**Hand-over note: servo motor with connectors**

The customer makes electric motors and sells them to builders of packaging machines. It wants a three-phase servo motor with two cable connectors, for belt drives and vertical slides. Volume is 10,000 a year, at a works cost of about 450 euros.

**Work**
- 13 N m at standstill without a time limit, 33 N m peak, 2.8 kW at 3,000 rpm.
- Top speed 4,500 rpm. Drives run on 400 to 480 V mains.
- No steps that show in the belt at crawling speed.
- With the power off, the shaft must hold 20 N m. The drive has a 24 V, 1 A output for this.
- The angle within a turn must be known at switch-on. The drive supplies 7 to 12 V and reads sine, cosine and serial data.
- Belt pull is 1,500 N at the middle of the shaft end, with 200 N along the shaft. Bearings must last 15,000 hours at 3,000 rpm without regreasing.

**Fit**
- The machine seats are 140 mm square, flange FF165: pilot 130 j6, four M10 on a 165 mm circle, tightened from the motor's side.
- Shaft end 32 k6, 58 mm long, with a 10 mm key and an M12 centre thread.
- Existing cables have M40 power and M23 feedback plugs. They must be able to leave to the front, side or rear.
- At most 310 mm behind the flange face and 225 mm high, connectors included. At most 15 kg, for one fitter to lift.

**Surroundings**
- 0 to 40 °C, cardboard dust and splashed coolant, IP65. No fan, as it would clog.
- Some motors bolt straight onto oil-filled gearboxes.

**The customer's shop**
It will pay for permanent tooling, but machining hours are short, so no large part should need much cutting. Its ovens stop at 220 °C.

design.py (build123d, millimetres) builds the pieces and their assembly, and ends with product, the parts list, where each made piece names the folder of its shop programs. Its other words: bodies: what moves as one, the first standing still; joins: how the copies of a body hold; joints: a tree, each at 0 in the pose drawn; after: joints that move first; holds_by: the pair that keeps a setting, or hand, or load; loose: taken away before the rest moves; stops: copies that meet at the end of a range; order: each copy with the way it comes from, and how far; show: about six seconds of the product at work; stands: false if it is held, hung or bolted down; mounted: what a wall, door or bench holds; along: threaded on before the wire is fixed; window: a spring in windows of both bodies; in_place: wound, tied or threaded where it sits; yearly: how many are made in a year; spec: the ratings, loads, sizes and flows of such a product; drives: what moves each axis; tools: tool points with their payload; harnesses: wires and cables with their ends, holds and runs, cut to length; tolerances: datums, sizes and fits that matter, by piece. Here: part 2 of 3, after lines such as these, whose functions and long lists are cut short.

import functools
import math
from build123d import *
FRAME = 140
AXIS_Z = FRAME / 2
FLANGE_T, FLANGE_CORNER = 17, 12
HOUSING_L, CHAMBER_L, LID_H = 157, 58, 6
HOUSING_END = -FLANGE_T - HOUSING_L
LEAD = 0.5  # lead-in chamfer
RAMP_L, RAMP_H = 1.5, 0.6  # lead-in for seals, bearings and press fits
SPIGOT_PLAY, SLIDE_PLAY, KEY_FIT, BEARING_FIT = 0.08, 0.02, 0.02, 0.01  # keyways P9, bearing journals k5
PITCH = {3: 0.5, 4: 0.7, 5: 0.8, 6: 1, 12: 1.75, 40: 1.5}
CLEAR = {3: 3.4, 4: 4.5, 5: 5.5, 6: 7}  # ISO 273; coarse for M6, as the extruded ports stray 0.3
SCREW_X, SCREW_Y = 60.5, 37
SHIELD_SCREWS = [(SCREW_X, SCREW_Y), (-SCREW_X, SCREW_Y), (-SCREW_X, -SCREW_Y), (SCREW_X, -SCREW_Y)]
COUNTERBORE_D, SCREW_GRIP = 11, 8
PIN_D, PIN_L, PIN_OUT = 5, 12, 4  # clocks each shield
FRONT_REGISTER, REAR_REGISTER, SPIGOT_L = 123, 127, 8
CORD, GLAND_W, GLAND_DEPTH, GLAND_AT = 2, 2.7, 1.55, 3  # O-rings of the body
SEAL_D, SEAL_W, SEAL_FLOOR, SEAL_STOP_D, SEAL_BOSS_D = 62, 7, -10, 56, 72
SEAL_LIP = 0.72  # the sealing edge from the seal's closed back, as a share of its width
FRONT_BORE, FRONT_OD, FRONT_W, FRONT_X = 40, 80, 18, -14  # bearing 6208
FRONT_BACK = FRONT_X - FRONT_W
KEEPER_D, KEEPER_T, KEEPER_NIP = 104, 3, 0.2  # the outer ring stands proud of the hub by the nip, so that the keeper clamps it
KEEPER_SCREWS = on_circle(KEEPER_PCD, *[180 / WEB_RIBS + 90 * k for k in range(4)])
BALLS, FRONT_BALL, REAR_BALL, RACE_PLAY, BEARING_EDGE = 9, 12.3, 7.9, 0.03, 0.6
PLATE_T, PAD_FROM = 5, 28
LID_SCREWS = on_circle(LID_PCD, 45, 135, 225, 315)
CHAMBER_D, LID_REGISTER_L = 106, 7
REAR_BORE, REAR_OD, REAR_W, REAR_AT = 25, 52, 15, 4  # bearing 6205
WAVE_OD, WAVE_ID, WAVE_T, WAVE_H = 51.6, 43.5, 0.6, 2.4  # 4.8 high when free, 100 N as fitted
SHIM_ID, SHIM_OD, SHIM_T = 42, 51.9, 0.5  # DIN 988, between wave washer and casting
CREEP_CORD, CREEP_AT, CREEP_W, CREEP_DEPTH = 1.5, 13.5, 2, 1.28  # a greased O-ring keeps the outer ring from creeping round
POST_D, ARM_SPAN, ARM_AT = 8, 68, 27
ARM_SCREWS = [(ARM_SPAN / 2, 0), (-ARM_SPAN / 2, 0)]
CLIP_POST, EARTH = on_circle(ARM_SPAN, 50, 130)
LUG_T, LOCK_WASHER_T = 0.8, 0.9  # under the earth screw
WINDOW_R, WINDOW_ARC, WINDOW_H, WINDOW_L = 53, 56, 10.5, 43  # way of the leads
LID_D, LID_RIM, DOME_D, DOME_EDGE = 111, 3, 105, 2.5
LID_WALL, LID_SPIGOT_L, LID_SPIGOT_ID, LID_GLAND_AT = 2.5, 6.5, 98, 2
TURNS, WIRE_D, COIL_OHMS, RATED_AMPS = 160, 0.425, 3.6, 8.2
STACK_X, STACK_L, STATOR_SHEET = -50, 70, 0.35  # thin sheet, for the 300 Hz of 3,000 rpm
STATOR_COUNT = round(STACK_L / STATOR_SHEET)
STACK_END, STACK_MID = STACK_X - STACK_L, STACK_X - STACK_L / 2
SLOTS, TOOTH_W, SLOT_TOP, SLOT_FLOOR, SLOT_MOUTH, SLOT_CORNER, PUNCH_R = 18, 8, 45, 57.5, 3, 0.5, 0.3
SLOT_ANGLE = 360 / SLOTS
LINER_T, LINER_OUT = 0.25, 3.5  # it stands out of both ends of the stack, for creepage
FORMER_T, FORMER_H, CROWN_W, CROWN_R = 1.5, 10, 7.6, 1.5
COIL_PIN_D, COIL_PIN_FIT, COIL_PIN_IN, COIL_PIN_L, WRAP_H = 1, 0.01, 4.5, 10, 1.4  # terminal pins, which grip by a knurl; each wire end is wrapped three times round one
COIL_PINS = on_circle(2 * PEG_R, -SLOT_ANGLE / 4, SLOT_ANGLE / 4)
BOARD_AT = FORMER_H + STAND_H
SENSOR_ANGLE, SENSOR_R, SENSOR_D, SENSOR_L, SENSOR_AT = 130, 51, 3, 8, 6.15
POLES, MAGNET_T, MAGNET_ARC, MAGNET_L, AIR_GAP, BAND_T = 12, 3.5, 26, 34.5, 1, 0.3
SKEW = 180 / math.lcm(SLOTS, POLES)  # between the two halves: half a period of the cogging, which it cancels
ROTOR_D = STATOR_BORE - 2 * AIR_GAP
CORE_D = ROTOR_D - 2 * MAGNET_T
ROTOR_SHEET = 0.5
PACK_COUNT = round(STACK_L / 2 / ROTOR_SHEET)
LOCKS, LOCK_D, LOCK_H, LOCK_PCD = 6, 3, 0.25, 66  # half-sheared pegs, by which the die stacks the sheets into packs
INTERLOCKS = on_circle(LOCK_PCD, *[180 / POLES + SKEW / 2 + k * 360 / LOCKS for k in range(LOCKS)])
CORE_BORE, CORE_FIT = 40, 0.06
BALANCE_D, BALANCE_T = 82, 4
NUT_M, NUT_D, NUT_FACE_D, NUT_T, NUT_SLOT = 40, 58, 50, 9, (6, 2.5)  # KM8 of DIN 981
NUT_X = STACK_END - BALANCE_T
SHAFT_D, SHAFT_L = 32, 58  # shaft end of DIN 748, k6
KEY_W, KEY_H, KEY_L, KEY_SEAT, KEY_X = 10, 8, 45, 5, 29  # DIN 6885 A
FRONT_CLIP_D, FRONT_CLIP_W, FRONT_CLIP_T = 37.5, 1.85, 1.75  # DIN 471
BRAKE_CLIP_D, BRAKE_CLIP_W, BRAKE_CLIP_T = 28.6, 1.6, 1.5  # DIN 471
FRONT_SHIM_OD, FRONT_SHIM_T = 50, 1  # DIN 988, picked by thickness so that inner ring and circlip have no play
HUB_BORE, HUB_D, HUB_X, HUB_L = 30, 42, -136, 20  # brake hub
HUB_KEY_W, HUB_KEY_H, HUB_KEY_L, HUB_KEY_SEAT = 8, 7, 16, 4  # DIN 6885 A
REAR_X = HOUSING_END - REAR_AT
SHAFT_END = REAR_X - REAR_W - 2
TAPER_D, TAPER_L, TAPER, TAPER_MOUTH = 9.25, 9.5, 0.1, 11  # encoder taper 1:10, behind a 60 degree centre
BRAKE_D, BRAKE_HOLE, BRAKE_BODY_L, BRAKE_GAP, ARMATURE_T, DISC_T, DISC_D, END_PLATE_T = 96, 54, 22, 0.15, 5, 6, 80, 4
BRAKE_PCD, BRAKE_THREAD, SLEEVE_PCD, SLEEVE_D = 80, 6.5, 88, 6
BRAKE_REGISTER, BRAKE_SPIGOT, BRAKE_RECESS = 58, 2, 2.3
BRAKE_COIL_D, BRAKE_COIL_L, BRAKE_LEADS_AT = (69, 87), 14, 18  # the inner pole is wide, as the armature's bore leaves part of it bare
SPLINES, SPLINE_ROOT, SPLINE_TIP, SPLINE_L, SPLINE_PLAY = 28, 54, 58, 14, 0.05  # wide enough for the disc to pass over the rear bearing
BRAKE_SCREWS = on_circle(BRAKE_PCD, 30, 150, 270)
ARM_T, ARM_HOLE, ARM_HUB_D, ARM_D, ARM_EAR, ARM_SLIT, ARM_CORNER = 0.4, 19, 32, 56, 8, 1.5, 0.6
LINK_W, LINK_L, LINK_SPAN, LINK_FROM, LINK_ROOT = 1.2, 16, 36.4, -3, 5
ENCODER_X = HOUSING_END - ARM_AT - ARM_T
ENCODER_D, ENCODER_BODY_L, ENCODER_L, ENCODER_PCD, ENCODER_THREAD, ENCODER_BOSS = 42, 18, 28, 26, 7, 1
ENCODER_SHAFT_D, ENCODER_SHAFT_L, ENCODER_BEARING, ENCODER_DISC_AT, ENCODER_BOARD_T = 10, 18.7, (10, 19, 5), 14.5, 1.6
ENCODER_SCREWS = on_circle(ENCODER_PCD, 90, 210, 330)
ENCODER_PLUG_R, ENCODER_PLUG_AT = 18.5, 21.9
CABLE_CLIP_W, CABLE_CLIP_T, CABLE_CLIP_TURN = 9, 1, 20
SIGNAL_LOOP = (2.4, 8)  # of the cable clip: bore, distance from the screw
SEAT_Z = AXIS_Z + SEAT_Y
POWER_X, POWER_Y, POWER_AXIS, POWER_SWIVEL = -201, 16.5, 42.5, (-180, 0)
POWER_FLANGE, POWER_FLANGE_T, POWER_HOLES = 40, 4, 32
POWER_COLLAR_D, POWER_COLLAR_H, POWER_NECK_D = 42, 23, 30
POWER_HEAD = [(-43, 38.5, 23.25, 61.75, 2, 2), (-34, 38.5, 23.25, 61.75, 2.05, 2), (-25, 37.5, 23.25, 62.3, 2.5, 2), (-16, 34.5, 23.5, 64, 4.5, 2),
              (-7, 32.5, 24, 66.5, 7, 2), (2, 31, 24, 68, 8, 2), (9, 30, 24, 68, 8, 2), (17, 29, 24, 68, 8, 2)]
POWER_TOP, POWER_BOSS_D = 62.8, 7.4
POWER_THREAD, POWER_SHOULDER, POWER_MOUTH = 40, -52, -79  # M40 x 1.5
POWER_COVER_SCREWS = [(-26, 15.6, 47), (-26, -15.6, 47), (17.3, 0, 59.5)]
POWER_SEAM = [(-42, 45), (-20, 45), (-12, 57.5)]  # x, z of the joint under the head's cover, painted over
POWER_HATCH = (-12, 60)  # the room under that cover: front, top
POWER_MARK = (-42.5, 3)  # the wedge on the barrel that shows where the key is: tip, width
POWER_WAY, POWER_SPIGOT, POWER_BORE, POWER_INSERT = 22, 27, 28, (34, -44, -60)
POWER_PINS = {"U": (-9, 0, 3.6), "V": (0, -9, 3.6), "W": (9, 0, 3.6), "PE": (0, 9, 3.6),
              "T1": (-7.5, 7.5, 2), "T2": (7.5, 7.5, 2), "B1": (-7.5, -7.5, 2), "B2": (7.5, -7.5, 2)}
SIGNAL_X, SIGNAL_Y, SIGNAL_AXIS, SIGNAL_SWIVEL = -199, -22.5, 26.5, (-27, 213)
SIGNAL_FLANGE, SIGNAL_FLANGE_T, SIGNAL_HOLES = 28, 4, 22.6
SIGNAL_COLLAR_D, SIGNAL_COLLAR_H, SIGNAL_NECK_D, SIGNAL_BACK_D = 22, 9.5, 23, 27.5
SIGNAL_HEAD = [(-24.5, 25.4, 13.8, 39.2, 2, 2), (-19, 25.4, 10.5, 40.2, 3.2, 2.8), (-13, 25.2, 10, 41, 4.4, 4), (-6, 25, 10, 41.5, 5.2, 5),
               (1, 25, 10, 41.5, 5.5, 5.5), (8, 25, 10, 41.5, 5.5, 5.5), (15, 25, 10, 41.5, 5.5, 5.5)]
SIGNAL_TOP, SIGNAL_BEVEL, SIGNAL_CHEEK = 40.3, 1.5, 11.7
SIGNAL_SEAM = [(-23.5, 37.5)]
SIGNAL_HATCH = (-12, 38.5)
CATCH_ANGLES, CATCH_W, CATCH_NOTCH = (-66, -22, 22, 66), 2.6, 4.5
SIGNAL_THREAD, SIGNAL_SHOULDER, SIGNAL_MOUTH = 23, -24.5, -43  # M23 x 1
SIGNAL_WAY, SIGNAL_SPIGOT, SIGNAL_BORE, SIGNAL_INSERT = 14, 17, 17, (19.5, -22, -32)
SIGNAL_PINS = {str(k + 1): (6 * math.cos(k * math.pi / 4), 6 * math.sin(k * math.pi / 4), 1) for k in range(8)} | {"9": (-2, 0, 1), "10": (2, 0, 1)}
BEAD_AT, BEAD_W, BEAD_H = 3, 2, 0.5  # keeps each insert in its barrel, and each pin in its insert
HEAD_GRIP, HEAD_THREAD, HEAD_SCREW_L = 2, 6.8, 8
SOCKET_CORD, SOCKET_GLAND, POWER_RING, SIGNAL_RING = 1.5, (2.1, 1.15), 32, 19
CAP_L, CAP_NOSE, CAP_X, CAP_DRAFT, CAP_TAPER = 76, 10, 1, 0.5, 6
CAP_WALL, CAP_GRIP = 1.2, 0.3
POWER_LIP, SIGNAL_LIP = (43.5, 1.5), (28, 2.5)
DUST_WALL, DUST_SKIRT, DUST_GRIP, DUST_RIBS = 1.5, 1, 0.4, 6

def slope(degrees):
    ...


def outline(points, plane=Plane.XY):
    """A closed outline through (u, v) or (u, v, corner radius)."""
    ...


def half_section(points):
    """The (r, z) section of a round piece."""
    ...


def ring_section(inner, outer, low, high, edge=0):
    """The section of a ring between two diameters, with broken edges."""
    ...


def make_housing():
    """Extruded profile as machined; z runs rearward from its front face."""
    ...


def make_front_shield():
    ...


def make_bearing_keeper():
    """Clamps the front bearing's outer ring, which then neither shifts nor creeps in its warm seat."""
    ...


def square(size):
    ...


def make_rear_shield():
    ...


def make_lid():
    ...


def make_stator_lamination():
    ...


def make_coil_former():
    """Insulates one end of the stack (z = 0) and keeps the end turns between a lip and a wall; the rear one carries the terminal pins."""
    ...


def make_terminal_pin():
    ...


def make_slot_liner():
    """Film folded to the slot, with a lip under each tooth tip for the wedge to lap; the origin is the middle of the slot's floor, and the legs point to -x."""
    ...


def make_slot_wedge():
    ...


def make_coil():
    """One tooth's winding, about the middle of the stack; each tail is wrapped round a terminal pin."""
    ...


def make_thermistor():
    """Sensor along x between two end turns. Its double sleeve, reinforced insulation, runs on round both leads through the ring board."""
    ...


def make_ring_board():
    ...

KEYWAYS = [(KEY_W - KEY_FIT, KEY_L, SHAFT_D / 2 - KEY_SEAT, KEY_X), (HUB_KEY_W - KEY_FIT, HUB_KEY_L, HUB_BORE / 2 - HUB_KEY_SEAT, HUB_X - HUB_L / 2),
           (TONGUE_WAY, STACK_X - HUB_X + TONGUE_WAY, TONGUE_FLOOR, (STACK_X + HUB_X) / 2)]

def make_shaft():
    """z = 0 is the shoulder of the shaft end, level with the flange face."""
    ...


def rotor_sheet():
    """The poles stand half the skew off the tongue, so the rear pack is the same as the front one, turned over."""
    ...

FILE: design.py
def make_rotor_lamination():
    with BuildPart() as sheet:
        add(rotor_sheet())
        with Locations(*INTERLOCKS):
            Hole(LOCK_D / 2, LOCK_H)
        with BuildSketch(Plane.XY.offset(ROTOR_SHEET)):
            with Locations(*INTERLOCKS):
                Circle(LOCK_D / 2)
        extrude(amount=LOCK_H)
    return sheet.part


def make_rotor_end_lamination():
    """Pierced where the others have their pegs, so that it ends a pack."""
    with BuildPart() as sheet:
        add(rotor_sheet())
        with Locations(*INTERLOCKS):
            Hole(LOCK_D / 2)
    return sheet.part


def make_magnet():
    with BuildPart() as magnet:
        revolve(Rot(0, 0, -MAGNET_ARC / 2) * ring_section(CORE_D, ROTOR_D, 0, MAGNET_L), Axis.Z, MAGNET_ARC)
    return magnet.part


def make_rotor_band():
    with BuildPart() as band:
        revolve(ring_section(ROTOR_D, ROTOR_D + 2 * BAND_T, 0, STACK_L), Axis.Z)
    return band.part


def make_balancing_plate():
    with BuildPart() as plate:
        revolve(ring_section(CORE_BORE, BALANCE_D, 0, BALANCE_T), Axis.Z)
        chamfer(plate.edges().filter_by(GeomType.CIRCLE).group_by(Axis.Z)[0].sort_by(SortBy.RADIUS)[0], LEAD)
    return plate.part


# ---------------------------------------------------------------- torque arm and caps
def torque_arm_outline():
    with BuildSketch() as sketch:
        # frame, with a window for the hub and its links
        Circle(ARM_D / 2)
        Rectangle(ARM_D, ARM_D / 2, align=(Align.CENTER, Align.MAX))
        with Locations((0, -ARM_D / 2)):
            Rectangle(ARM_SPAN - ARM_EAR + 2 * LINK_W, (ARM_D - ARM_EAR) / 2 - LINK_L, align=(Align.CENTER, Align.MIN))
        Circle(ARM_HUB_D / 2 + ARM_SLIT, mode=Mode.SUBTRACT)
        with Locations((LINK_FROM + LINK_L, 0)):
            Rectangle(LINK_L + LINK_ROOT + ARM_SLIT, LINK_SPAN + LINK_W + 2 * ARM_SLIT, align=(Align.MAX, Align.CENTER), mode=Mode.SUBTRACT)
        # hub, on two links along x
        Circle(ARM_HUB_D / 2)
        with Locations((LINK_FROM, 0)):
            Rectangle(LINK_ROOT, LINK_SPAN + LINK_W, align=(Align.MAX, Align.CENTER))
            with GridLocations(0, LINK_SPAN, 1, 2):
                Rectangle(LINK_L, LINK_W, align=(Align.MIN, Align.CENTER))
        # ears, on two links along y
        with GridLocations(ARM_SPAN - ARM_EAR + LINK_W, 0, 2, 1):
            Rectangle(LINK_W, LINK_L + ARM_EAR / 2, align=(Align.CENTER, Align.MAX))
        with Locations(*ARM_SCREWS):
            Rectangle(ARM_EAR, ARM_EAR)
        fillet([v for v in sketch.vertices() if abs(v.Y) > 0.01], ARM_CORNER)
    return sketch.sketch


def make_torque_arm():
    """Two crossed spring parallelograms: 1,000 N m a radian against turning, but only 55 N a mm across the shaft, and softer still along it."""
    with BuildPart() as arm:
        extrude(torque_arm_outline(), ARM_T)
        Hole(ARM_HOLE / 2)
        with Locations(*ARM_SCREWS, *ENCODER_SCREWS):
            Hole(CLEAR[3] / 2)
    return arm.part


def shaft_cap_form(wall):
    """The room in the shaft cap, or with its wall the outside; z = 0 is the mouth."""
    mouth = (SHAFT_D - CAP_GRIP) / 2 + (SHAFT_L - CAP_X) * slope(CAP_DRAFT) + wall
    length = CAP_L - CAP_WALL + wall
    key_top, key_side = SHAFT_D / 2 - KEY_SEAT + KEY_H + 0.5 + wall, KEY_W / 2 + 0.3 + wall / 2
    with BuildPart() as form:
        # the swell over the key
        extrude(outline([(9, -mouth + 3.5, 1), (key_top, -key_side, 2 + wall), (key_top, key_side, 2 + wall), (9, mouth - 3.5, 1)]), SHAFT_L - CAP_X + wall, taper=CAP_DRAFT)
        ramp = KEY_X + KEY_L / 2 - CAP_X + wall / 3
        revolve(half_section([(key_top + 1, ramp - 2), (mouth - 2, SHAFT_L - CAP_X + wall), (SHAFT_D, SHAFT_L + wall), (SHAFT_D, ramp - 2)]), Axis.Z, mode=Mode.SUBTRACT)
        # it narrows past the shaft's end, to a round nose
        neck = SHAFT_L - CAP_X + 1
        waist = mouth - neck * slope(CAP_DRAFT)
        revolve(half_section([(0, 0), (mouth, 0), (waist, neck, 8), (waist - (length - neck) * slope(CAP_TAPER), length, CAP_NOSE - CAP_WALL + wall), (0, length)]), Axis.Z)
    return form.part


def make_shaft_cap():
    with BuildPart() as cap:
        add(shaft_cap_form(CAP_WALL))
        add(shaft_cap_form(0), mode=Mode.SUBTRACT)
    return cap.part


def dust_cap_room(thread, depth):
    """Section of the room in a dust cap, which narrows onto the socket's thread."""
    tight = (thread - DUST_GRIP) / 2
    return half_section([(0, 0), (thread / 2 + 0.3, 0), (tight + depth * slope(CAP_DRAFT), 1), (tight, depth, LEAD), (0, depth)])


def make_power_cap():
    depth, (lip_d, lip_l) = POWER_SHOULDER - POWER_MOUTH, POWER_LIP
    with BuildPart() as cap:
        revolve(half_section([(0, 0), (lip_d / 2, 0), (lip_d / 2 - 0.1, lip_l), (lip_d / 2 - 0.5, lip_l + 0.5), (POWER_THREAD / 2 + 0.85, depth + DUST_WALL, 1), (0, depth + DUST_WALL)]), Axis.Z)
        revolve(dust_cap_room(POWER_THREAD, depth), Axis.Z, mode=Mode.SUBTRACT)
    return cap.part


def make_feedback_cap():
    depth, (lip_d, lip_l) = SIGNAL_SHOULDER - SIGNAL_MOUTH, SIGNAL_LIP
    top, side = depth + DUST_WALL, SIGNAL_THREAD / 2 + DUST_WALL
    with BuildPart() as cap:
        revolve(half_section([(0, 0), (side, 0, 0.5), (side + 0.2, top - lip_l), (lip_d / 2, top - lip_l), (lip_d / 2 - 0.1, top, 0.8), (0, top)]), Axis.Z)
        revolve(dust_cap_room(SIGNAL_THREAD, depth), Axis.Z, mode=Mode.SUBTRACT)
        # a thin skirt, which grips by its ribs
        with BuildSketch():
            Circle(side - DUST_SKIRT)
            with PolarLocations(SIGNAL_THREAD / 2, DUST_RIBS):
                Rectangle(2 * DUST_WALL, 0.7 * DUST_SKIRT, mode=Mode.SUBTRACT)
        extrude(amount=depth, taper=CAP_DRAFT, mode=Mode.SUBTRACT)
    return cap.part


# ---------------------------------------------------------------- elbow sockets (bought)
def head_section(axis, x, width, bottom, top, above, below):
    """A section across an elbow's head, between round and nearly square."""
    points = []
    for k in range(32):
        c, s = math.cos(k * math.pi / 16 - math.pi / 2), math.sin(k * math.pi / 16 - math.pi / 2)
        n, high = (above, top - axis) if s > 0 else (below, axis - bottom)
        reach = (abs(c) ** n + abs(s) ** n) ** (-1 / n)
        points.append((x, width / 2 * c * reach, axis + high * s * reach))
    return Face(Wire([Edge.make_spline(points, periodic=True, parameters=list(range(33)))]))


def barrel_section(axis, points):
    """An (x, r) section about a barrel's axis."""
    return outline([(x, axis + r, *corner) for x, r, *corner in points], Plane.XZ)


def socket_base(flange, thick, holes, m, collar_d, collar_h, spigot, way, ring, swivel):
    """Square flange with an O-ring groove, and the collar that the elbow turns in."""
    with BuildPart() as base:
        with BuildSketch():
            RectangleRounded(flange, flange, (flange - holes) / 2)
        extrude(amount=thick)
        fillet(base.edges().group_by(Axis.Z)[-1], 0.4)
        revolve(half_section([(0, thick), (collar_d / 2, thick), (collar_d / 2 - (collar_h - thick) * slope(2), collar_h, collar_d / 20), (0, collar_h)]), Axis.Z)
        with Locations(*[(*p, collar_h) for p in square(holes)]):
            CounterBoreHole(CLEAR[m] / 2, m - 0.1, collar_h - thick)
        with Locations((0, 0, collar_h)):
            CounterBoreHole(way / 2, spigot / 2, collar_h - thick)
        revolve(ring_section(ring - 0.6, ring - 0.6 + 2 * SOCKET_GLAND[0], 0, SOCKET_GLAND[1]), Axis.Z, mode=Mode.SUBTRACT)
        # the track of the elbow's stop lug
        revolve(Rot(0, 0, swivel[0] - 10) * ring_section(way, spigot + 2.2, collar_h - 2.2, collar_h), Axis.Z, swivel[1] - swivel[0] + 20, mode=Mode.SUBTRACT)
    return base.part


def elbow_neck(neck_d, thick, collar_h, axis, spigot):
    """The upright of an elbow, with its spigot and stop lug."""
    with BuildPart() as neck:
        revolve(half_section([(0, thick + 0.2), (spigot / 2 - LEAD, thick + 0.2), (spigot / 2 - 0.03, thick + 1), (spigot / 2 - 0.03, collar_h),
                              (neck_d / 2, collar_h, 0.4), (neck_d / 2, axis), (0, axis)]), Axis.Z)
        revolve(Rot(0, 0, -10) * ring_section(spigot - 1, spigot + 2, collar_h - 2, collar_h), Axis.Z, 20)
    return neck.part


def beaded_rounds(axis, back, front, rounds):
    """Rounds (y, z, d) along a barrel, each with its retaining bead."""
    with BuildPart() as beaded:
        for start, length, more in ((back, back - front, 0), (back - BEAD_AT, BEAD_W, BEAD_H)):
            with BuildSketch(Plane.YZ.offset(start)):
                for y, z, d in rounds:
                    with Locations((y, axis + z)):
                        Circle(d / 2 + more)
            extrude(amount=-length)
    return beaded.part


def elbow_room(axis, way, mouth, insert, hatch):
    """The way of the wires through an elbow, open up to its cover, and the seat of its insert."""
    (d, back, _), (front, top), r = insert, hatch, way / 2 + 0.3
    with BuildPart() as room:
        Cylinder(way / 2, axis + 1, align=(Align.CENTER, Align.CENTER, Align.MIN))
        with BuildSketch(Plane.XY.offset(top)):
            SlotCenterPoint((front / 2, 0), (0, 0), way)
        extrude(amount=axis + 1 - top)
        revolve(barrel_section(axis, [(back, 0), (back, d / 2 - 1), (0.6 * back, r), (front / 2, r), (front / 2, 0)]), Axis((0, 0, axis), (1, 0, 0)))
        add(beaded_rounds(axis, back, mouth, [(0, 0, d)]))
    return room.part


def over_seam(seam):
    """What lies above the joint between an elbow and its cover."""
    with BuildPart() as zone:
        extrude(outline([*seam, (FRAME, seam[-1][1]), (FRAME, FRAME), (seam[0][0], FRAME)], Plane.XZ), FRAME, both=True)
    return zone.part


def make_power_base():
    return socket_base(POWER_FLANGE, POWER_FLANGE_T, POWER_HOLES, 4, POWER_COLLAR_D, POWER_COLLAR_H, POWER_SPIGOT, POWER_WAY, POWER_RING, POWER_SWIVEL)


def make_feedback_base():
    return socket_base(SIGNAL_FLANGE, SIGNAL_FLANGE_T, SIGNAL_HOLES, 3, SIGNAL_COLLAR_D, SIGNAL_COLLAR_H, SIGNAL_SPIGOT, SIGNAL_WAY, SIGNAL_RING, SIGNAL_SWIVEL)


def head_plan(d):
    """Rounds the back of a head about the swivel's axis."""
    with BuildSketch() as plan:
        Circle(d / 2)
        Rectangle(FRAME, FRAME, align=(Align.MAX, Align.CENTER))
    return plan.sketch


@functools.cache
def power_shell():
    """The power elbow with its cover on."""
    start, waist, thread = POWER_HEAD[0][0], POWER_HEAD[0][1] / 2, POWER_THREAD / 2
    with BuildPart() as elbow:
        loft([head_section(POWER_AXIS, *row) for row in POWER_HEAD])
        extrude(head_plan(POWER_NECK_D + 1.4), POWER_TOP, mode=Mode.INTERSECT)
        add(elbow_neck(POWER_NECK_D, POWER_FLANGE_T, POWER_COLLAR_H, POWER_AXIS, POWER_SPIGOT))
        # flared barrel and coupling thread
        revolve(barrel_section(POWER_AXIS, [(start, 0), (start, waist + 0.1), (start - 4, waist + 0.4, 10), (POWER_SHOULDER + 1, thread + 1), (POWER_SHOULDER, thread + 1), (POWER_SHOULDER, thread),
                                            (POWER_MOUTH + 1, thread), (POWER_MOUTH, thread - 1), (POWER_MOUTH, 0)]), Axis((0, 0, POWER_AXIS), (1, 0, 0)))
        tip, width = POWER_MARK
        extrude(barrel_section(POWER_AXIS, [(POWER_SHOULDER + 0.5, waist - 1), (POWER_SHOULDER + 0.5, thread + 1.6), (tip, waist + 0.6), (tip, waist - 1)]), width / 2, both=True)
        # wells of the cover's three screws; the rear one has a boss
        for x, y, z in POWER_COVER_SCREWS:
            r = POWER_BOSS_D / 2
            if not y:
                revolve(Pos(x, y) * half_section([(0, POWER_AXIS - 2), (r, POWER_AXIS - 2, 1), (r, POWER_TOP), (0, POWER_TOP)]), Axis((x, y, 0), (0, 0, 1)))
            with Locations((x, y, z)):
                Cylinder(r + 0.5 if y else r - 0.7, 20, align=(Align.CENTER, Align.CENTER, Align.MIN), mode=Mode.SUBTRACT)
                Hole(CLEAR[3] / 2, HEAD_GRIP)
                Hole(3 / 2, HEAD_GRIP + HEAD_THREAD)
        add(elbow_room(POWER_AXIS, POWER_WAY, POWER_MOUTH, POWER_INSERT, POWER_HATCH), mode=Mode.SUBTRACT)
    return elbow.part


def make_power_elbow():
    with BuildPart() as elbow:
        add(power_shell())
        add(over_seam(POWER_SEAM), mode=Mode.SUBTRACT)
    return elbow.part


def make_power_cover():
    """Comes off for wiring, and bares the back of the insert."""
    # Its gasket is a bead on the joint face
    with BuildPart() as cover:
        add(power_shell())
        add(over_seam(POWER_SEAM), mode=Mode.INTERSECT)
    return cover.part


def catch_blocks(width, inward, rise):
    """A block at each catch of the feedback elbow, from so far inside its back and so far over its seam, outward and upward."""
    with BuildPart() as blocks:
        with Locations(*[Rot(0, 0, a) * Pos(SIGNAL_BACK_D / 2 - inward, 0, SIGNAL_SEAM[0][1] + rise) for a in CATCH_ANGLES]):
            Box(6, width, 6, align=(Align.MIN, Align.CENTER, Align.MIN))
    return blocks.part


def over_feedback_seam():
    """Four catches of the elbow rise through notches of the cover, and are turned in over its rim."""
    with BuildPart() as zone:
        add(over_seam(SIGNAL_SEAM))
        add(catch_blocks(CATCH_W, 2, 0), mode=Mode.SUBTRACT)
        add(catch_blocks(CATCH_W, 3, 1), mode=Mode.SUBTRACT)
    return zone.part


@functools.cache
def feedback_shell():
    """The feedback elbow with its cover on. Its cheeks are narrow enough to bare two flange screws at a time."""
    thread, back, step = SIGNAL_THREAD / 2, SIGNAL_BACK_D / 2, SIGNAL_AXIS + 8
    with BuildPart() as elbow:
        loft([head_section(SIGNAL_AXIS, *row) for row in SIGNAL_HEAD])
        extrude(head_plan(SIGNAL_BACK_D), SIGNAL_TOP, mode=Mode.INTERSECT)
        bevel = [(back - SIGNAL_BEVEL - 1, SIGNAL_TOP + 1), (back + 1, SIGNAL_TOP + 1), (back + 1, SIGNAL_TOP - SIGNAL_BEVEL - 1)]
        revolve(Rot(0, 0, -90) * half_section(bevel), Axis.Z, 180, mode=Mode.SUBTRACT)
        add(elbow_neck(SIGNAL_NECK_D, SIGNAL_FLANGE_T, SIGNAL_COLLAR_H, SIGNAL_AXIS, SIGNAL_SPIGOT))
        revolve(barrel_section(SIGNAL_AXIS, [(SIGNAL_SHOULDER, 0), (SIGNAL_SHOULDER, thread), (SIGNAL_MOUTH + LEAD, thread), (SIGNAL_MOUTH, thread - LEAD), (SIGNAL_MOUTH, 0)]),
                Axis((0, 0, SIGNAL_AXIS), (1, 0, 0)))
        # a curved step in each cheek
        for side in (-1, 1):
            extrude(outline([(-4.5, SIGNAL_COLLAR_H + 2), (14, SIGNAL_COLLAR_H + 2), (14, step), (-4.5, step, 11)], Plane.XZ.offset(side * SIGNAL_CHEEK)), side * 2, mode=Mode.SUBTRACT)
        # notches round the catches
        add(catch_blocks(CATCH_NOTCH, 4, 1) - catch_blocks(CATCH_W, 3, 1), mode=Mode.SUBTRACT)
        add(elbow_room(SIGNAL_AXIS, SIGNAL_WAY, SIGNAL_MOUTH, SIGNAL_INSERT, SIGNAL_HATCH), mode=Mode.SUBTRACT)
    return elbow.part


def make_feedback_elbow():
    with BuildPart() as elbow:
        add(feedback_shell())
        add(over_feedback_seam(), mode=Mode.SUBTRACT)
    return elbow.part


def make_feedback_cover():
    with BuildPart() as cover:
        add(feedback_shell())
        add(over_feedback_seam(), mode=Mode.INTERSECT)
    return cover.part


def socket_pins(axis, insert, pins, out):
    _, back, face = insert
    with BuildPart() as contacts:
        add(beaded_rounds(axis, back, face - out, pins.values()))
        chamfer(contacts.edges().group_by(Axis.X)[0], 0.3)
    return contacts.part


def socket_insert(axis, insert, pins):
    d, back, face = insert
    with BuildPart() as body:
        add(beaded_rounds(axis, back, face, [(0, 0, d)]))
        add(beaded_rounds(axis, back, face, pins.values()), mode=Mode.SUBTRACT)
        with Locations((face, 0, axis + d / 2 - 1)):  # the key that lets the plug in one way only
            Box(9, 2, 1.5, align=(Align.MAX, Align.CENTER, Align.CENTER))
    return body.part


def make_power_insert():
    return socket_insert(POWER_AXIS, POWER_INSERT, POWER_PINS)


def make_power_pins():
    return socket_pins(POWER_AXIS, POWER_INSERT, POWER_PINS, 14)


def make_feedback_insert():
    return socket_insert(SIGNAL_AXIS, SIGNAL_INSERT, SIGNAL_PINS)


def make_feedback_pins():
    return socket_pins(SIGNAL_AXIS, SIGNAL_INSERT, SIGNAL_PINS, 7)


# ---------------------------------------------------------------- brake and encoder (bought)
ARMATURE_AT = BRAKE_BODY_L + BRAKE_GAP
DISC_AT = ARMATURE_AT + ARMATURE_T
END_PLATE_AT = DISC_AT + DISC_T


def make_brake_body():
    """Magnet body, and the end plate on three sleeves."""
    with BuildPart() as body:
        revolve(ring_section(BRAKE_HOLE, BRAKE_D, 0, BRAKE_BODY_L, LEAD), Axis.Z)
        revolve(ring_section(BRAKE_HOLE, BRAKE_REGISTER - SPIGOT_PLAY, -BRAKE_SPIGOT, 2, LEAD), Axis.Z)
        revolve(ring_section(*BRAKE_COIL_D, BRAKE_BODY_L - BRAKE_COIL_L, BRAKE_BODY_L), Axis.Z, mode=Mode.SUBTRACT)
        revolve(ring_section(SPLINE_TIP + 2, BRAKE_D, END_PLATE_AT, END_PLATE_AT + END_PLATE_T, LEAD), Axis.Z)
        with BuildSketch(Plane.XY.offset(BRAKE_BODY_L)):
            with PolarLocations(SLEEVE_PCD / 2, 3, 90):
                Circle(SLEEVE_D / 2)
        extrude(amount=END_PLATE_AT - BRAKE_BODY_L)
        with BuildSketch():
            with Locations(*BRAKE_SCREWS):
                Circle(5 / 2)
        extrude(amount=BRAKE_THREAD, mode=Mode.SUBTRACT)
    return body.part


def make_brake_coil():
    with BuildPart() as coil:
        revolve(ring_section(*BRAKE_COIL_D, BRAKE_BODY_L - BRAKE_COIL_L, BRAKE_BODY_L - 1), Axis.Z)
    return coil.part


def make_brake_armature():
    with BuildPart() as plate:
        revolve(ring_section(SPLINE_TIP + 2, BRAKE_D, ARMATURE_AT, DISC_AT, 0.3), Axis.Z)
        with PolarLocations(SLEEVE_PCD / 2, 3, 90):
            Hole(SLEEVE_D / 2 + 0.1)
    return plate.part


def spline_outline(play):
    """Teeth with flanks of 30 degrees; the disc's have play on each flank, and more at root and tip."""
    pitch_r = (SPLINE_ROOT + SPLINE_TIP) / 4
    flank = [(r, math.pi * pitch_r / SPLINES / 2 + play - (r - pitch_r) * slope(30)) for r in (SPLINE_ROOT / 2 + 4 * play, SPLINE_TIP / 2 + 4 * play)]
    tooth = [Vector(r, -half) for r, half in flank] + [Vector(r, half) for r, half in flank[::-1]]
    return outline([tuple(p.rotate(Axis.Z, k * 360 / SPLINES))[:2] for k in range(SPLINES) for p in tooth])


def make_brake_hub():
    """Keyed to the shaft; its splines run on 3 mm and more past both faces of the disc."""
    top = HUB_X - HOUSING_END
    start, root, tip = top - SPLINE_L, SPLINE_ROOT / 2, SPLINE_TIP / 2
    with BuildPart() as hub:
        extrude(Pos(0, 0, start) * spline_outline(0), SPLINE_L)
        revolve(half_section([(root - LEAD, start), (tip + LEAD, start), (tip + LEAD, start + RAMP_L)]), Axis.Z, mode=Mode.SUBTRACT)
        Hole(HUB_D / 2 - 1)
        revolve(ring_section(HUB_BORE, HUB_D, top - HUB_L, top, LEAD), Axis.Z)
        Box(HUB_BORE / 2 + HUB_KEY_H - HUB_KEY_SEAT + 0.3, HUB_KEY_W, top, align=(Align.MIN, Align.CENTER, Align.MIN), mode=Mode.SUBTRACT)
    return hub.part


def make_brake_disc():
    """Lined on both faces. It slides on the hub's splines, so it finds its own place between armature and end plate, hot or cold."""
    with BuildPart() as disc:
        revolve(ring_section(SPLINE_ROOT - 1, DISC_D, DISC_AT, END_PLATE_AT), Axis.Z)
        extrude(spline_outline(SPLINE_PLAY), END_PLATE_AT, mode=Mode.SUBTRACT)
    return disc.part


def make_encoder_body():
    with BuildPart() as body:
        revolve(ring_section(ENCODER_BEARING[1], ENCODER_D, 0, ENCODER_BODY_L, 0.3), Axis.Z)
        revolve(ring_section(ARM_HUB_D, ENCODER_D + 1, 0, ENCODER_BOSS), Axis.Z, mode=Mode.SUBTRACT)  # clear of the torque arm's links
        revolve(ring_section(0, ENCODER_D - 5, ENCODER_DISC_AT - 2, ENCODER_BODY_L), Axis.Z, mode=Mode.SUBTRACT)
        with BuildSketch():
            with Locations(*ENCODER_SCREWS):
                Circle(3 / 2)
        extrude(amount=ENCODER_THREAD, mode=Mode.SUBTRACT)
    return body.part


def make_encoder_bearing():
    bore, outside, width = ENCODER_BEARING
    with BuildPart() as bearing:
        revolve(ring_section(bore + 0.06, outside, 0, width, 0.3), Axis.Z)
    return bearing.part


def make_encoder_shaft():
    gauge, inside = ENCODER_X - SHAFT_END, TAPER_L - LEAD
    with BuildPart() as shaft:
        revolve(half_section([(0, gauge - inside), ((TAPER_D - TAPER * inside) / 2, gauge - inside), (TAPER_D / 2 + TAPER, gauge + 2), (ENCODER_SHAFT_D / 2, gauge + 2),
                              (ENCODER_SHAFT_D / 2, ENCODER_SHAFT_L), (0, ENCODER_SHAFT_L)]), Axis.Z)
        revolve(ring_section(0, ENCODER_SHAFT_D + 6, ENCODER_DISC_AT - 1.5, ENCODER_DISC_AT), Axis.Z)
        Hole(CLEAR[4] / 2)
    return shaft.part


def make_encoder_disc():
    with BuildPart() as disc:
        revolve(ring_section(ENCODER_SHAFT_D, ENCODER_D - 8, ENCODER_DISC_AT, ENCODER_DISC_AT + 1), Axis.Z)
    return disc.part


def make_encoder_board():
    with BuildPart() as board:
        revolve(ring_section(ENCODER_SHAFT_D + 2, ENCODER_D - 2.4, ENCODER_BODY_L, ENCODER_BODY_L + ENCODER_BOARD_T), Axis.Z)
    return board.part


def make_encoder_chips():
    """Light detector under the board; controller, line driver, memory and the 8-pin socket on it."""
    top, up = ENCODER_BODY_L + ENCODER_BOARD_T, (Align.CENTER, Align.CENTER, Align.MIN)
    with BuildPart() as chips:
        for place, size in (((-13, 0, ENCODER_BODY_L - 1.8), (6, 6, 1.8)), ((-12.5, 0, top), (7, 7, 1.2)), ((0, 12.5, top), (5, 4, 1.6)), ((0, -12.5, top), (5, 4, 1.6)),
                            ((ENCODER_PLUG_R - 2.5, 0, top), (5, 13, 2 * (ENCODER_PLUG_AT - top)))):
            with Locations(place):
                Box(*size, align=up)
    return chips.part


def make_encoder_cover():
    with BuildPart() as cover:
        revolve(half_section([(4.5, ENCODER_L), (ENCODER_D / 2, ENCODER_L, 1.5), (ENCODER_D / 2, ENCODER_BODY_L), (ENCODER_D / 2 - 1.2, ENCODER_BODY_L),
                              (ENCODER_D / 2 - 1.2, ENCODER_L - 1.2), (4.5, ENCODER_L - 1.2)]), Axis.Z)
        with Locations((ENCODER_D / 2, 0, ENCODER_BODY_L)):  # window for the plug
            Box(8, 15, 7.5, align=(Align.CENTER, Align.CENTER, Align.MIN), mode=Mode.SUBTRACT)
    return cover.part


# ---------------------------------------------------------------- standard parts
def make_inner_ring(bore, outside, width, ball):
    pitch = (bore + outside) / 2
    with BuildPart() as ring:
        revolve(ring_section(bore, pitch - 0.6 * ball, 0, width, BEARING_EDGE), Axis.Z)
        with Locations((0, 0, width / 2)):
            Torus(pitch / 2, ball / 2 + RACE_PLAY, mode=Mode.SUBTRACT)
    return ring.part


def make_outer_ring(bore, outside, width, ball):
    """With a seal in each side."""
    pitch = (bore + outside) / 2
    with BuildPart() as ring:
        revolve(ring_section(pitch + 0.6 * ball, outside, 0, width, BEARING_EDGE), Axis.Z)
        for z in (0.8, width - 1.8):
            revolve(ring_section(pitch - 0.6 * ball + 0.4, pitch + ball, z, z + 1), Axis.Z)
        with Locations((0, 0, width / 2)):
            Torus(pitch / 2, ball / 2 + RACE_PLAY, mode=Mode.SUBTRACT)
    return ring.part


def make_caged_balls(bore, outside, width, ball):
    pitch = (bore + outside) / 2
    with BuildPart() as balls:
        revolve(ring_section(pitch - 0.4 * ball, pitch + 0.4 * ball, width / 2 - 0.8, width / 2 + 0.8), Axis.Z)
        with Locations((0, 0, width / 2)):
            with PolarLocations(pitch / 2, BALLS):
                Sphere(ball / 2)
    return balls.part

def make_shaft_seal():
    """DIN 3760 A. The closed back, its air side, lies on z = 0; the open spring side faces the gearbox's oil."""
    r, h, w = FRONT_BORE / 2, (SEAL_D - FRONT_BORE) / 2, SEAL_W
    case = [(0.93, 0), (1, 0.1), (1, 0.9), (0.93, 1), (0.76, 1), (0.72, 0.95), (0.72, 0.28)]
    lip = [(0.3, 0.28), (0.25, 0.42), (0.3, 0.56), (0.3, 0.76), (0.36, 0.8), (0.36, 0.88), (0.3, 0.95), (0.23, 0.95), (0, SEAL_LIP), (0.205, 0.28), (0.22, 0)]
    with BuildPart() as seal:
        revolve(half_section([(r + a * h, b * w) for a, b in case] + [(r + a * w, b * w) for a, b in lip]), Axis.Z)
    return seal.part


def make_wave_washer():
    rise = (WAVE_H - WAVE_T) / 2
    turns = [math.radians(10 * k) for k in range(36)]
    rims = [Edge.make_spline([(d / 2 * math.cos(a), d / 2 * math.sin(a), rise + rise * math.cos(3 * a)) for a in turns], periodic=True) for d in (WAVE_ID, WAVE_OD)]
    with BuildPart() as washer:
        extrude(Face.make_surface_from_curves(*rims), amount=WAVE_T, dir=(0, 0, 1))
    return washer.part


def make_shaft_circlip(groove, thick, width, lug):
    r = groove / 2
    with BuildPart() as clip:
        with BuildSketch():
            with Locations((0, 0.2 * width)):
                Circle(r + 0.8 * width)
            Rectangle(15, r + lug, align=(Align.CENTER, Align.MAX))
            Circle(r + lug, mode=Mode.INTERSECT)
            Circle(r, mode=Mode.SUBTRACT)
            Rectangle(5, groove, align=(Align.CENTER, Align.MAX), mode=Mode.SUBTRACT)
            with Locations((-5, -r - lug + 3.2), (5, -r - lug + 3.2)):
                Circle(1.25, mode=Mode.SUBTRACT)
        extrude(amount=thick)
    return clip.part


def make_key(width, height, length):
    with BuildPart() as key:
        with BuildSketch():
            SlotOverall(length, width)
        extrude(amount=height)
        chamfer(key.edges().filter_by(Plane.XY), 0.4)
    return key.part


def make_o_ring(bore, cord):
    with BuildPart() as ring:
        Torus((bore + cord) / 2, cord / 2)
    return ring.part


def make_cable_clip(d, reach):
    """P-clip; the screw is at the origin, and the cable runs along y."""
    with BuildPart() as clip:
        with BuildSketch():
            Circle(CABLE_CLIP_W / 2)
            Rectangle(reach, CABLE_CLIP_W, align=(Align.MIN, Align.CENTER))
            Circle(CLEAR[4] / 2, mode=Mode.SUBTRACT)
        extrude(amount=2 * CABLE_CLIP_T)
        with Locations(Location((reach, 0, d / 2 + CABLE_CLIP_T), (90, 0, 0))):
            Cylinder(d / 2 + CABLE_CLIP_T, CABLE_CLIP_W)
            Cylinder(d / 2, CABLE_CLIP_W, mode=Mode.SUBTRACT)
    return clip.part


def make_spring_pin():
    with BuildPart() as pin:
        revolve(ring_section(PIN_D - 2, PIN_D, 0, PIN_L, 0.3), Axis.Z, 345)
    return pin.part


def make_shim(bore, outside, thick):
    with BuildPart() as shim:
        revolve(ring_section(bore, outside, 0, thick), Axis.Z)
    return shim.part


def make_rotor_nut():
    bevel = (NUT_D - NUT_FACE_D) / 2 * slope(30)
    with BuildPart() as nut:
        revolve(half_section([(NUT_M / 2, 0), (NUT_FACE_D / 2, 0), (NUT_D / 2, bevel), (NUT_D / 2, NUT_T), (NUT_M / 2, NUT_T)]), Axis.Z)
        with PolarLocations(NUT_D / 2, 4):
            Box(2 * NUT_SLOT[1], NUT_SLOT[0], 2 * NUT_T, mode=Mode.SUBTRACT)
    return nut.part


def make_lock_washer():
    with BuildPart() as washer:
        revolve(ring_section(4.1, 7.6, 0, LOCK_WASHER_T), Axis.Z, 352)  # DIN 127 B
    return washer.part


def make_cap_screw(m, length):
    head, key = {3: (5.5, 2.5), 4: (7, 3), 5: (8.5, 4), 6: (10, 5)}[m]  # ISO 4762
    with BuildPart() as screw:
        revolve(half_section([(0, -length), (0.39 * m, -length), (m / 2, -length + 0.11 * m), (m / 2, 0), (head / 2, 0), (head / 2, 0.9 * m), (0.45 * head, m), (0, m)]), Axis.Z)
        with BuildSketch(Plane.XY.offset(m)):
            RegularPolygon(key / 2, 6, major_radius=False)
        extrude(amount=-0.55 * m, mode=Mode.SUBTRACT)
    return screw.part


def make_button_screw(m, length):
    head, high, key = 1.9 * m, 0.55 * m, {3: 2, 4: 2.5, 5: 3}[m]  # ISO 7380
    with BuildPart() as screw:
        with BuildSketch(Plane.XZ):
            with BuildLine():
                Polyline((0.39 * m, high), (0, high), (0, -length), (0.39 * m, -length), (m / 2, -length + 0.12 * m), (m / 2, 0), (head / 2, 0), (head / 2, 0.15 * high))
                RadiusArc((0.39 * m, high), (head / 2, 0.15 * high), 1.1 * m)
            make_face()
        revolve(axis=Axis.Z)
        with BuildSketch(Plane.XY.offset(high)):
            RegularPolygon(key / 2, 6, major_radius=False)
        extrude(amount=-0.6 * high, mode=Mode.SUBTRACT)
    return screw.part


# ---------------------------------------------------------------- assembly
def fore(x, turn=0):
    """On the motor's axis at x, with z toward the shaft end and y up."""
    return Location(Plane((x, 0, AXIS_Z), x_dir=(0, 1, 0), z_dir=(1, 0, 0))) * Rot(0, 0, turn)


def aft(x, turn=0):
    """On the motor's axis at x, with z toward the lid and y up."""
    return Location(Plane((x, 0, AXIS_Z), x_dir=(0, -1, 0), z_dir=(-1, 0, 0))) * Rot(0, 0, turn)


POWER, SIGNAL = Pos(POWER_X, POWER_Y, SEAT_Z), Pos(SIGNAL_X, SIGNAL_Y, SEAT_Z)
LID_X = HOUSING_END - CHAMBER_L
BOARD_X = STACK_END - BOARD_AT
SIGNAL_CLIP = aft(HOUSING_END - ARM_AT) * Pos(*CLIP_POST) * Rot(0, 0, CABLE_CLIP_TURN)
TEETH = [k * SLOT_ANGLE for k in range(SLOTS)]
GAPS = [a + SLOT_ANGLE / 2 for a in TEETH]
HALVES = [aft(STACK_X, 180), fore(STACK_END)]  # of the rotor, each from its end inward
PACK_PLACES = [[half * Pos(0, 0, k * ROTOR_SHEET) for k in range(PACK_COUNT)] for half in HALVES]
MAGNET_PLACES = [half * Rot(0, 0, SKEW / 2 + k * 360 / POLES) * Pos(0, 0, STACK_L / 4 - MAGNET_L / 2) for half in HALVES for k in range(POLES)]

if __name__ == "__main__":
    stator_sheet, core_sheet, end_sheet = make_stator_lamination(), make_rotor_lamination(), make_rotor_end_lamination()
    former, terminal, liner, wedge, keeper_screw = make_coil_former(), make_terminal_pin(), make_slot_liner(), make_slot_wedge(), make_button_screw(5, 12)
    coil, magnet, plate, pin, encoder_bearing = make_coil(), make_magnet(), make_balancing_plate(), make_spring_pin(), make_encoder_bearing()
    m6, m5, m4 = make_cap_screw(6, 20), make_cap_screw(5, 10), make_cap_screw(4, 10)
    lid_screw, m3, arm_screw, head_screw = make_button_screw(4, 12), make_button_screw(3, 10), make_button_screw(3, 6), make_button_screw(3, HEAD_SCREW_L)
    front_bearing, rear_bearing = (FRONT_BORE, FRONT_OD, FRONT_W, FRONT_BALL), (REAR_BORE, REAR_OD, REAR_W, REAR_BALL)
    ring_z = SOCKET_GLAND[1] / 2
    assembly = Compound(children=[
        aft(-FLANGE_T) * make_housing(),  # Housing-1
        fore(0) * make_front_shield(),  # Front shield-1
        aft(HOUSING_END) * make_rear_shield(),  # Rear shield-1
        aft(LID_X) * make_lid(),  # Lid-1
        *[fore(SCREW_GRIP - FLANGE_T) * Pos(*p) * m6 for p in SHIELD_SCREWS],  # Shield screw
        *[aft(HOUSING_END - SCREW_GRIP) * Pos(*p) * m6 for p in SHIELD_SCREWS],  # Shield screw
        aft(PIN_OUT - FLANGE_T) * Pos(-SCREW_Y, -SCREW_X) * pin,  # Spring pin-1
        fore(HOUSING_END - PIN_OUT) * Pos(SCREW_Y, -SCREW_X) * pin,  # Spring pin-2
        *[aft(LID_X - LID_RIM) * Pos(*p) * lid_screw for p in LID_SCREWS],  # Lid screw
        aft(-FLANGE_T - GLAND_AT - GLAND_W / 2) * make_o_ring(FRONT_REGISTER - 2 * CORD, CORD),  # Front O-ring-1
        aft(HOUSING_END + GLAND_AT + GLAND_W / 2) * make_o_ring(REAR_REGISTER - 2 * CORD, CORD),  # Rear O-ring-1
        aft(LID_X + LID_GLAND_AT + GLAND_W / 2) * make_o_ring(CHAMBER_D - 2 * CORD, CORD),  # Lid O-ring-1
        *[aft(STACK_X - k * STATOR_SHEET) * stator_sheet for k in range(STATOR_COUNT)],  # Stator lamination
        fore(STACK_X) * former,  # Coil former-1
        aft(STACK_END) * former,  # Coil former-2
        *[aft(STACK_END - FORMER_H + COIL_PIN_IN, a) * Pos(*p) * terminal for a in TEETH for p in COIL_PINS],  # Terminal pin
        *[aft(STACK_MID, a) * Pos(SLOT_FLOOR, 0) * liner for a in GAPS],  # Slot liner
        *[aft(STACK_MID, a) * coil for a in TEETH],  # Coil
        *[aft(STACK_MID, a) * Location((SLOT_TOP + LINER_T, 0, 0), (0, 90, 0)) * wedge for a in GAPS],  # Slot wedge
        aft(STACK_END - SENSOR_AT, SENSOR_ANGLE) * Pos(SENSOR_R, 0) * make_thermistor(),  # Thermistor-1
        aft(BOARD_X) * make_ring_board(),  # Ring board-1
        fore(0) * make_shaft(),  # Shaft-1
        *[place * core_sheet for pack in PACK_PLACES for place in pack[:-1]],  # Rotor lamination
        *[pack[-1] * end_sheet for pack in PACK_PLACES],  # Rotor end lamination
        aft(STACK_X + BALANCE_T) * plate,  # Balancing plate-1
        aft(STACK_END) * plate,  # Balancing plate-2
        aft(NUT_X) * make_rotor_nut(),  # Rotor nut-1
        *[place * magnet for place in MAGNET_PLACES],  # Magnet
        aft(STACK_X) * make_rotor_band(),  # Rotor band-1
        aft(FRONT_X) * make_inner_ring(*front_bearing),  # Front bearing inner ring-1
        aft(FRONT_X) * make_caged_balls(*front_bearing),  # Front bearing balls-1
        aft(FRONT_X) * make_outer_ring(*front_bearing),  # Front bearing outer ring-1
        fore(FRONT_BACK - KEEPER_T) * make_bearing_keeper(),  # Bearing keeper-1
        *[fore(FRONT_BACK - KEEPER_T) * Location(p, (180, 0, 0)) * keeper_screw for p in KEEPER_SCREWS],  # Keeper screw
        fore(FRONT_X) * make_shim(FRONT_BORE + SPIGOT_PLAY, FRONT_SHIM_OD, FRONT_SHIM_T),  # Front shim ring-1
        fore(FRONT_X + FRONT_SHIM_T) * make_shaft_circlip(FRONT_CLIP_D, FRONT_CLIP_T, 4.4, 6),  # Shaft circlip-1
        fore(SEAL_FLOOR) * make_shaft_seal(),  # Shaft seal-1
        aft(REAR_X) * make_inner_ring(*rear_bearing),  # Rear bearing inner ring-1
        aft(REAR_X) * make_caged_balls(*rear_bearing),  # Rear bearing balls-1
        aft(REAR_X) * make_outer_ring(*rear_bearing),  # Rear bearing outer ring-1
        aft(REAR_X - REAR_W) * make_wave_washer(),  # Wave washer-1
        aft(REAR_X - REAR_W - WAVE_H) * make_shim(SHIM_ID, SHIM_OD, SHIM_T),  # Shim ring-1
        aft(HOUSING_END - CREEP_AT - CREEP_W / 2) * make_o_ring(REAR_OD, CREEP_CORD),  # Bearing O-ring-1
        fore(HOUSING_END) * make_brake_body(),  # Brake body-1
        fore(HOUSING_END) * make_brake_coil(),  # Brake coil-1
        fore(HOUSING_END) * make_brake_armature(),  # Brake armature-1
        fore(HOUSING_END) * make_brake_disc(),  # Brake disc-1
        fore(HOUSING_END) * make_brake_hub(),  # Brake hub-1
        fore(KEYWAYS[1][3]) * Location((KEYWAYS[1][2], 0, 0), (0, 90, 0)) * make_key(HUB_KEY_W, HUB_KEY_H, HUB_KEY_L),  # Brake key-1
        aft(HUB_X - HUB_L) * make_shaft_circlip(BRAKE_CLIP_D, BRAKE_CLIP_T, 3.5, 5),  # Brake circlip-1
        *[aft(HOUSING_END - PLATE_T) * Pos(*p) * m5 for p in BRAKE_SCREWS],  # Brake screw
        aft(ENCODER_X) * make_encoder_body(),  # Encoder body-1
        *[aft(ENCODER_X - z) * encoder_bearing for z in (1, 7)],  # Encoder bearing
        aft(ENCODER_X) * make_encoder_shaft(),  # Encoder shaft-1
        aft(ENCODER_X) * make_encoder_disc(),  # Encoder disc-1
        aft(ENCODER_X) * make_encoder_board(),  # Encoder board-1
        aft(ENCODER_X) * make_encoder_chips(),  # Encoder chips-1
        aft(ENCODER_X) * make_encoder_cover(),  # Encoder cover-1
        aft(ENCODER_X - ENCODER_SHAFT_L) * make_cap_screw(4, 45),  # Encoder screw-1
        aft(HOUSING_END - ARM_AT) * make_torque_arm(),  # Torque arm-1
        *[fore(ENCODER_X + ARM_T) * Pos(*p) * arm_screw for p in ENCODER_SCREWS],  # Arm screw
        *[aft(ENCODER_X) * Pos(*p) * arm_screw for p in ARM_SCREWS],  # Arm screw
        aft(HOUSING_END - ARM_AT - LUG_T) * Pos(*EARTH) * make_lock_washer(),  # Earth lock washer-1
        aft(HOUSING_END - ARM_AT - LUG_T - LOCK_WASHER_T) * Pos(*EARTH) * m4,  # Earth screw-1
        SIGNAL_CLIP * make_cable_clip(*SIGNAL_LOOP),  # Feedback cable clip-1
        SIGNAL_CLIP * Pos(0, 0, 2 * CABLE_CLIP_T) * make_cap_screw(4, 8),  # Clip screw-1
        POWER * make_power_base(),  # Power socket base-1
        POWER * make_power_elbow(),  # Power socket elbow-1
        POWER * make_power_cover(),  # Power socket cover-1
        POWER * make_power_insert(),  # Power socket insert-1
        POWER * make_power_pins(),  # Power socket pins-1
        *[POWER * Pos(*p) * head_screw for p in POWER_COVER_SCREWS],  # Power socket head screw
        POWER * Pos(0, 0, ring_z) * make_o_ring(POWER_RING, SOCKET_CORD),  # Power O-ring-1
        *[POWER * Pos(*p, POWER_FLANGE_T) * m4 for p in square(POWER_HOLES)],  # Power flange screw
        POWER * Location((POWER_SHOULDER, 0, POWER_AXIS), (0, -90, 0)) * make_power_cap(),  # Power cap-1
        SIGNAL * make_feedback_base(),  # Feedback socket base-1
        SIGNAL * make_feedback_elbow(),  # Feedback socket elbow-1
        SIGNAL * make_feedback_cover(),  # Feedback socket cover-1
        SIGNAL * make_feedback_insert(),  # Feedback socket insert-1
        SIGNAL * make_feedback_pins(),  # Feedback socket pins-1
        SIGNAL * Pos(0, 0, ring_z) * make_o_ring(SIGNAL_RING, SOCKET_CORD),  # Feedback O-ring-1
        *[SIGNAL * Pos(*p, SIGNAL_FLANGE_T) * m3 for p in square(SIGNAL_HOLES)],  # Feedback flange screw
        SIGNAL * Location((SIGNAL_SHOULDER, 0, SIGNAL_AXIS), (0, -90, 0)) * make_feedback_cap(),  # Feedback cap-1
        fore(KEY_X) * Location((KEYWAYS[0][2], 0, 0), (0, 90, 0)) * make_key(KEY_W, KEY_H, KEY_L),  # Shaft key-1
        fore(CAP_X) * make_shaft_cap(),  # Shaft cap-1
    ])


# ---------------------------------------------------------------- product
def copies(name, last, first=1):
    return [f"{name}-{k}" for k in range(first, last + 1)]


def point(place, *at):
    return [round(v, 2) for v in (place * Pos(*at)).position]


def around(x, r, angle):
    return point(aft(x, angle), r, 0)


def put(names, way, travel):
    return {"put": [names] if isinstance(names, str) else names, "from": way, "travel": travel}


def made(folder, material, finish):
    return {"folder": folder, "material": material, "finish": finish}


def bought(name, material, finish, grams):
    return {"bought": name, "material": material, "finish": finish, "grams": grams}


def threads(m, places, depth, male=False):
    return {"threads": [{"male": male, "d": m, "pitch": PITCH[m], "from": point(Pos(*p), 0, 0, 0), "to": point(Pos(*p), 0, 0, depth)} for p in places]}


def fit(nominal, limits, r, z):
    """A round face of radius r at z, held to limits on its nominal diameter."""
    return {"at": [0, round(r, 3), z], "size": [round(nominal + limit - 2 * r, 3) for limit in limits]}


FRONT, REAR, UP, FAR = [1, 0, 0], [-1, 0, 0], [0, 0, 1], [0, 1, 0]
BLACK = "#2b2b26 paint"
# Brake, encoder and sockets are built to the motor maker's order
BRAKE = "spring-applied holding brake for servo motors 23 N m, 24 V 0.79 A, bore 30, 96 x 38"
ENCODER = "optical absolute motor encoder, 128 sine periods, RS-485, 7 to 12 V 60 mA, taper shaft 9.25"
POWER_SOCKET = "M40 power receptacle, angled, rotatable, 4 + 4 pins, 630 V 70 A, IP67"
SIGNAL_SOCKET = "M23 signal receptacle, angled, rotatable 240 degrees, 10 pins, 160 V 7 A, IP67, with leads"
FRONT_BEARING = "deep-groove ball bearing 6208-2RZ C3, 40 x 80 x 18"
REAR_BEARING = "deep-groove ball bearing 6205-2RZ C3, 25 x 52 x 15"
SPRINGY, FKM = {"flexible": True}, {"material": "rubber FKM"}
STATOR_SHEETS, TERMINALS = copies("Stator lamination", STATOR_COUNT), copies("Terminal pin", 2 * SLOTS)
PACKS = [[*copies("Rotor lamination", (k + 1) * (PACK_COUNT - 1), k * (PACK_COUNT - 1) + 1), f"Rotor end lamination-{k + 1}"] for k in range(2)]
ROTOR_SHEETS = PACKS[0] + PACKS[1]
COILS, LINERS, WEDGES, MAGNET_COPIES = copies("Coil", SLOTS), copies("Slot liner", SLOTS), copies("Slot wedge", SLOTS), copies("Magnet", len(MAGNET_PLACES))
POWER_ELBOW = ["Power socket elbow-1", "Power socket insert-1", "Power socket pins-1"]
SIGNAL_ELBOW = ["Feedback socket elbow-1", "Feedback socket cover-1", "Feedback socket insert-1", "Feedback socket pins-1"]
ENCODER_PARTS = ["Encoder body-1", *copies("Encoder bearing", 2), "Encoder shaft-1", "Encoder disc-1", "Encoder board-1", "Encoder chips-1", "Encoder cover-1"]
# Threads with a removable locking coat, by the piece that they go into
LOCKED = {"Shaft-1": ["Rotor nut-1", "Encoder screw-1"], "Housing-1": copies("Shield screw", 8), "Encoder body-1": copies("Arm screw", 3),
          "Brake body-1": copies("Brake screw", 3), "Front shield-1": copies("Keeper screw", 4),
          "Rear shield-1": [*copies("Arm screw", 5, 4), "Clip screw-1", *copies("Lid screw", 4), *copies("Power flange screw", 4), *copies("Feedback flange screw", 4)]}


def loop(name, place, d, reach):
    """A cable clip as the hold of a harness."""
    return {"by": name, "at": point(place, reach, 0, d / 2 + CABLE_CLIP_T), "along": [round(v, 2) for v in place.y_axis.direction]}


def bedded(angle, d):
    """A bead of silicone holds a bundle in the rear shield's window, and keeps the swivel's twist from its far end."""
    return {"by": "glue", "on": "Rear shield-1", "after": "Power socket elbow-1", "at": around(HOUSING_END - PLATE_T, WINDOW_R + (WINDOW_H - d - LEAD) / 2, angle), "along": REAR}


def contacts(by, socket, axis, insert, pins, names):
    """The wire ends of some contacts, behind a socket's insert."""
    places = {name: point(socket, insert[1], pins[name][0], axis + pins[name][1]) for name in names}
    return {"by": by, "at": [round(sum(p[i] for p in places.values()) / len(places), 2) for i in range(3)], "out": FRONT, "pins": places}


def power_contacts(*names):
    """The leads are drawn out of the open head, crimped to their contacts, and clicked into the insert; then the cover goes on."""
    return {"on": "Power socket pins-1", **contacts("ferrule", POWER, POWER_AXIS, POWER_INSERT, POWER_PINS, names)}


product = {
    "name": "Servo motor, 140 mm frame, 13 N m",
    "yearly": 10000,
    "pieces": {
        "Housing": made("housing", "aluminium 6063-T6", BLACK),
        # Both shields are gravity die cast, as their sections are too heavy for the pressure die, and stay as cast, without T6
        "Front shield": made("front_shield", "aluminium A356", BLACK),
        "Rear shield": made("rear_shield", "aluminium A356", BLACK),
        "Lid": made("lid", "aluminium A380", BLACK),
        "Shaft": made("shaft", "steel C45", "bright steel"),
        "Stator lamination": made("stator_lamination", "electrical steel M270-35A", "steel"),
        "Rotor lamination": made("rotor_lamination", "electrical steel M400-50A", "steel"),
        "Rotor end lamination": made("rotor_end_lamination", "electrical steel M400-50A", "steel"),
        "Bearing keeper": made("bearing_keeper", "structural steel S355", "zinc steel"),
        "Coil former": made("coil_former", "PPS-GF40", "#d9c58c plastic"),
        "Slot liner": made("slot_liner", "PPSU", "white plastic"),
        "Slot wedge": made("slot_wedge", "PPSU", "white plastic"),
        "Ring board": made("ring_board", "FR4", "green"),
        "Balancing plate": made("balancing_plate", "brass C260", "brass"),
        "Torque arm": made("torque_arm", "stainless spring steel 301", "stainless steel") | SPRINGY,
        "Shaft cap": made("shaft_cap", "TPE", "#d42a1a plastic"),
        "Power cap": made("power_cap", "LDPE", "#30302c plastic") | SPRINGY,
        "Feedback cap": made("feedback_cap", "LDPE", "#30302c plastic") | SPRINGY,
        "Coil": bought(f"enamelled copper winding wire {WIRE_D} mm, class 180, 30 m for {TURNS} turns", "copper", "copper", 38),
        "Terminal pin": bought("tinned bronze terminal pin for coil formers, knurled foot, 1 x 10", "phosphor bronze", "tin", 0.07),
        "Magnet": bought("sintered NdFeB arc magnet N38UH, R42 x R38.5 x 26 degrees x 34.5", "neodymium", "nickel", 16.7),  # north and south out in turn
        "Rotor band": bought("resin-impregnated glass banding tape 0.3 mm", "glass fibre", "#c9b45c plastic", 10),
        "Thermistor": bought("winding thermistor KTY84-130, in a double polyimide sleeve for reinforced insulation, 4 kV, with leads", "polyimide", "brown plastic", 0.3),
        "Front bearing inner ring": bought(FRONT_BEARING, "bearing steel 100Cr6", "bright steel", 108),
        "Front bearing outer ring": bought(FRONT_BEARING, "bearing steel 100Cr6", "bright steel", 187),
        "Front bearing balls": bought(FRONT_BEARING, "bearing steel 100Cr6", "chrome", 75),
        "Rear bearing inner ring": bought(REAR_BEARING, "bearing steel 100Cr6", "bright steel", 40),
        "Rear bearing outer ring": bought(REAR_BEARING, "bearing steel 100Cr6", "bright steel", 70),
        "Rear bearing balls": bought(REAR_BEARING, "bearing steel 100Cr6", "chrome", 20),
        "Front shim ring": bought("shim ring 40 x 50 x 1, steel, DIN 988", "steel", "bright steel", 5.5),
        "Shaft circlip": bought("shaft circlip DIN 471 40 x 1.75, groove 37.5 x 1.85", "spring steel", "blackened spring steel", 6) | SPRINGY,
        "Brake circlip": bought("shaft circlip DIN 471 30 x 1.5, groove 28.6 x 1.6", "spring steel", "blackened spring steel", 3.3) | SPRINGY,
        "Wave washer": bought("wave spring washer for bearing 6205, 51.6 x 43.5 x 0.6, 100 N", "spring steel", "bright steel", 2.9) | SPRINGY,
        "Shim ring": bought("shim ring DIN 988 42 x 52 x 0.5", "steel", "bright steel", 2.9),
        "Rotor nut": bought("slotted lock nut DIN 981 KM8, M40 x 1.5, 58 x 9", "steel", "bright steel", 85) | threads(NUT_M, [(0, 0)], NUT_T),
        "Shaft seal": bought("rotary shaft seal 40 x 62 x 7, type A, FKM, stainless spring", "rubber FKM", "brown rubber", 27),
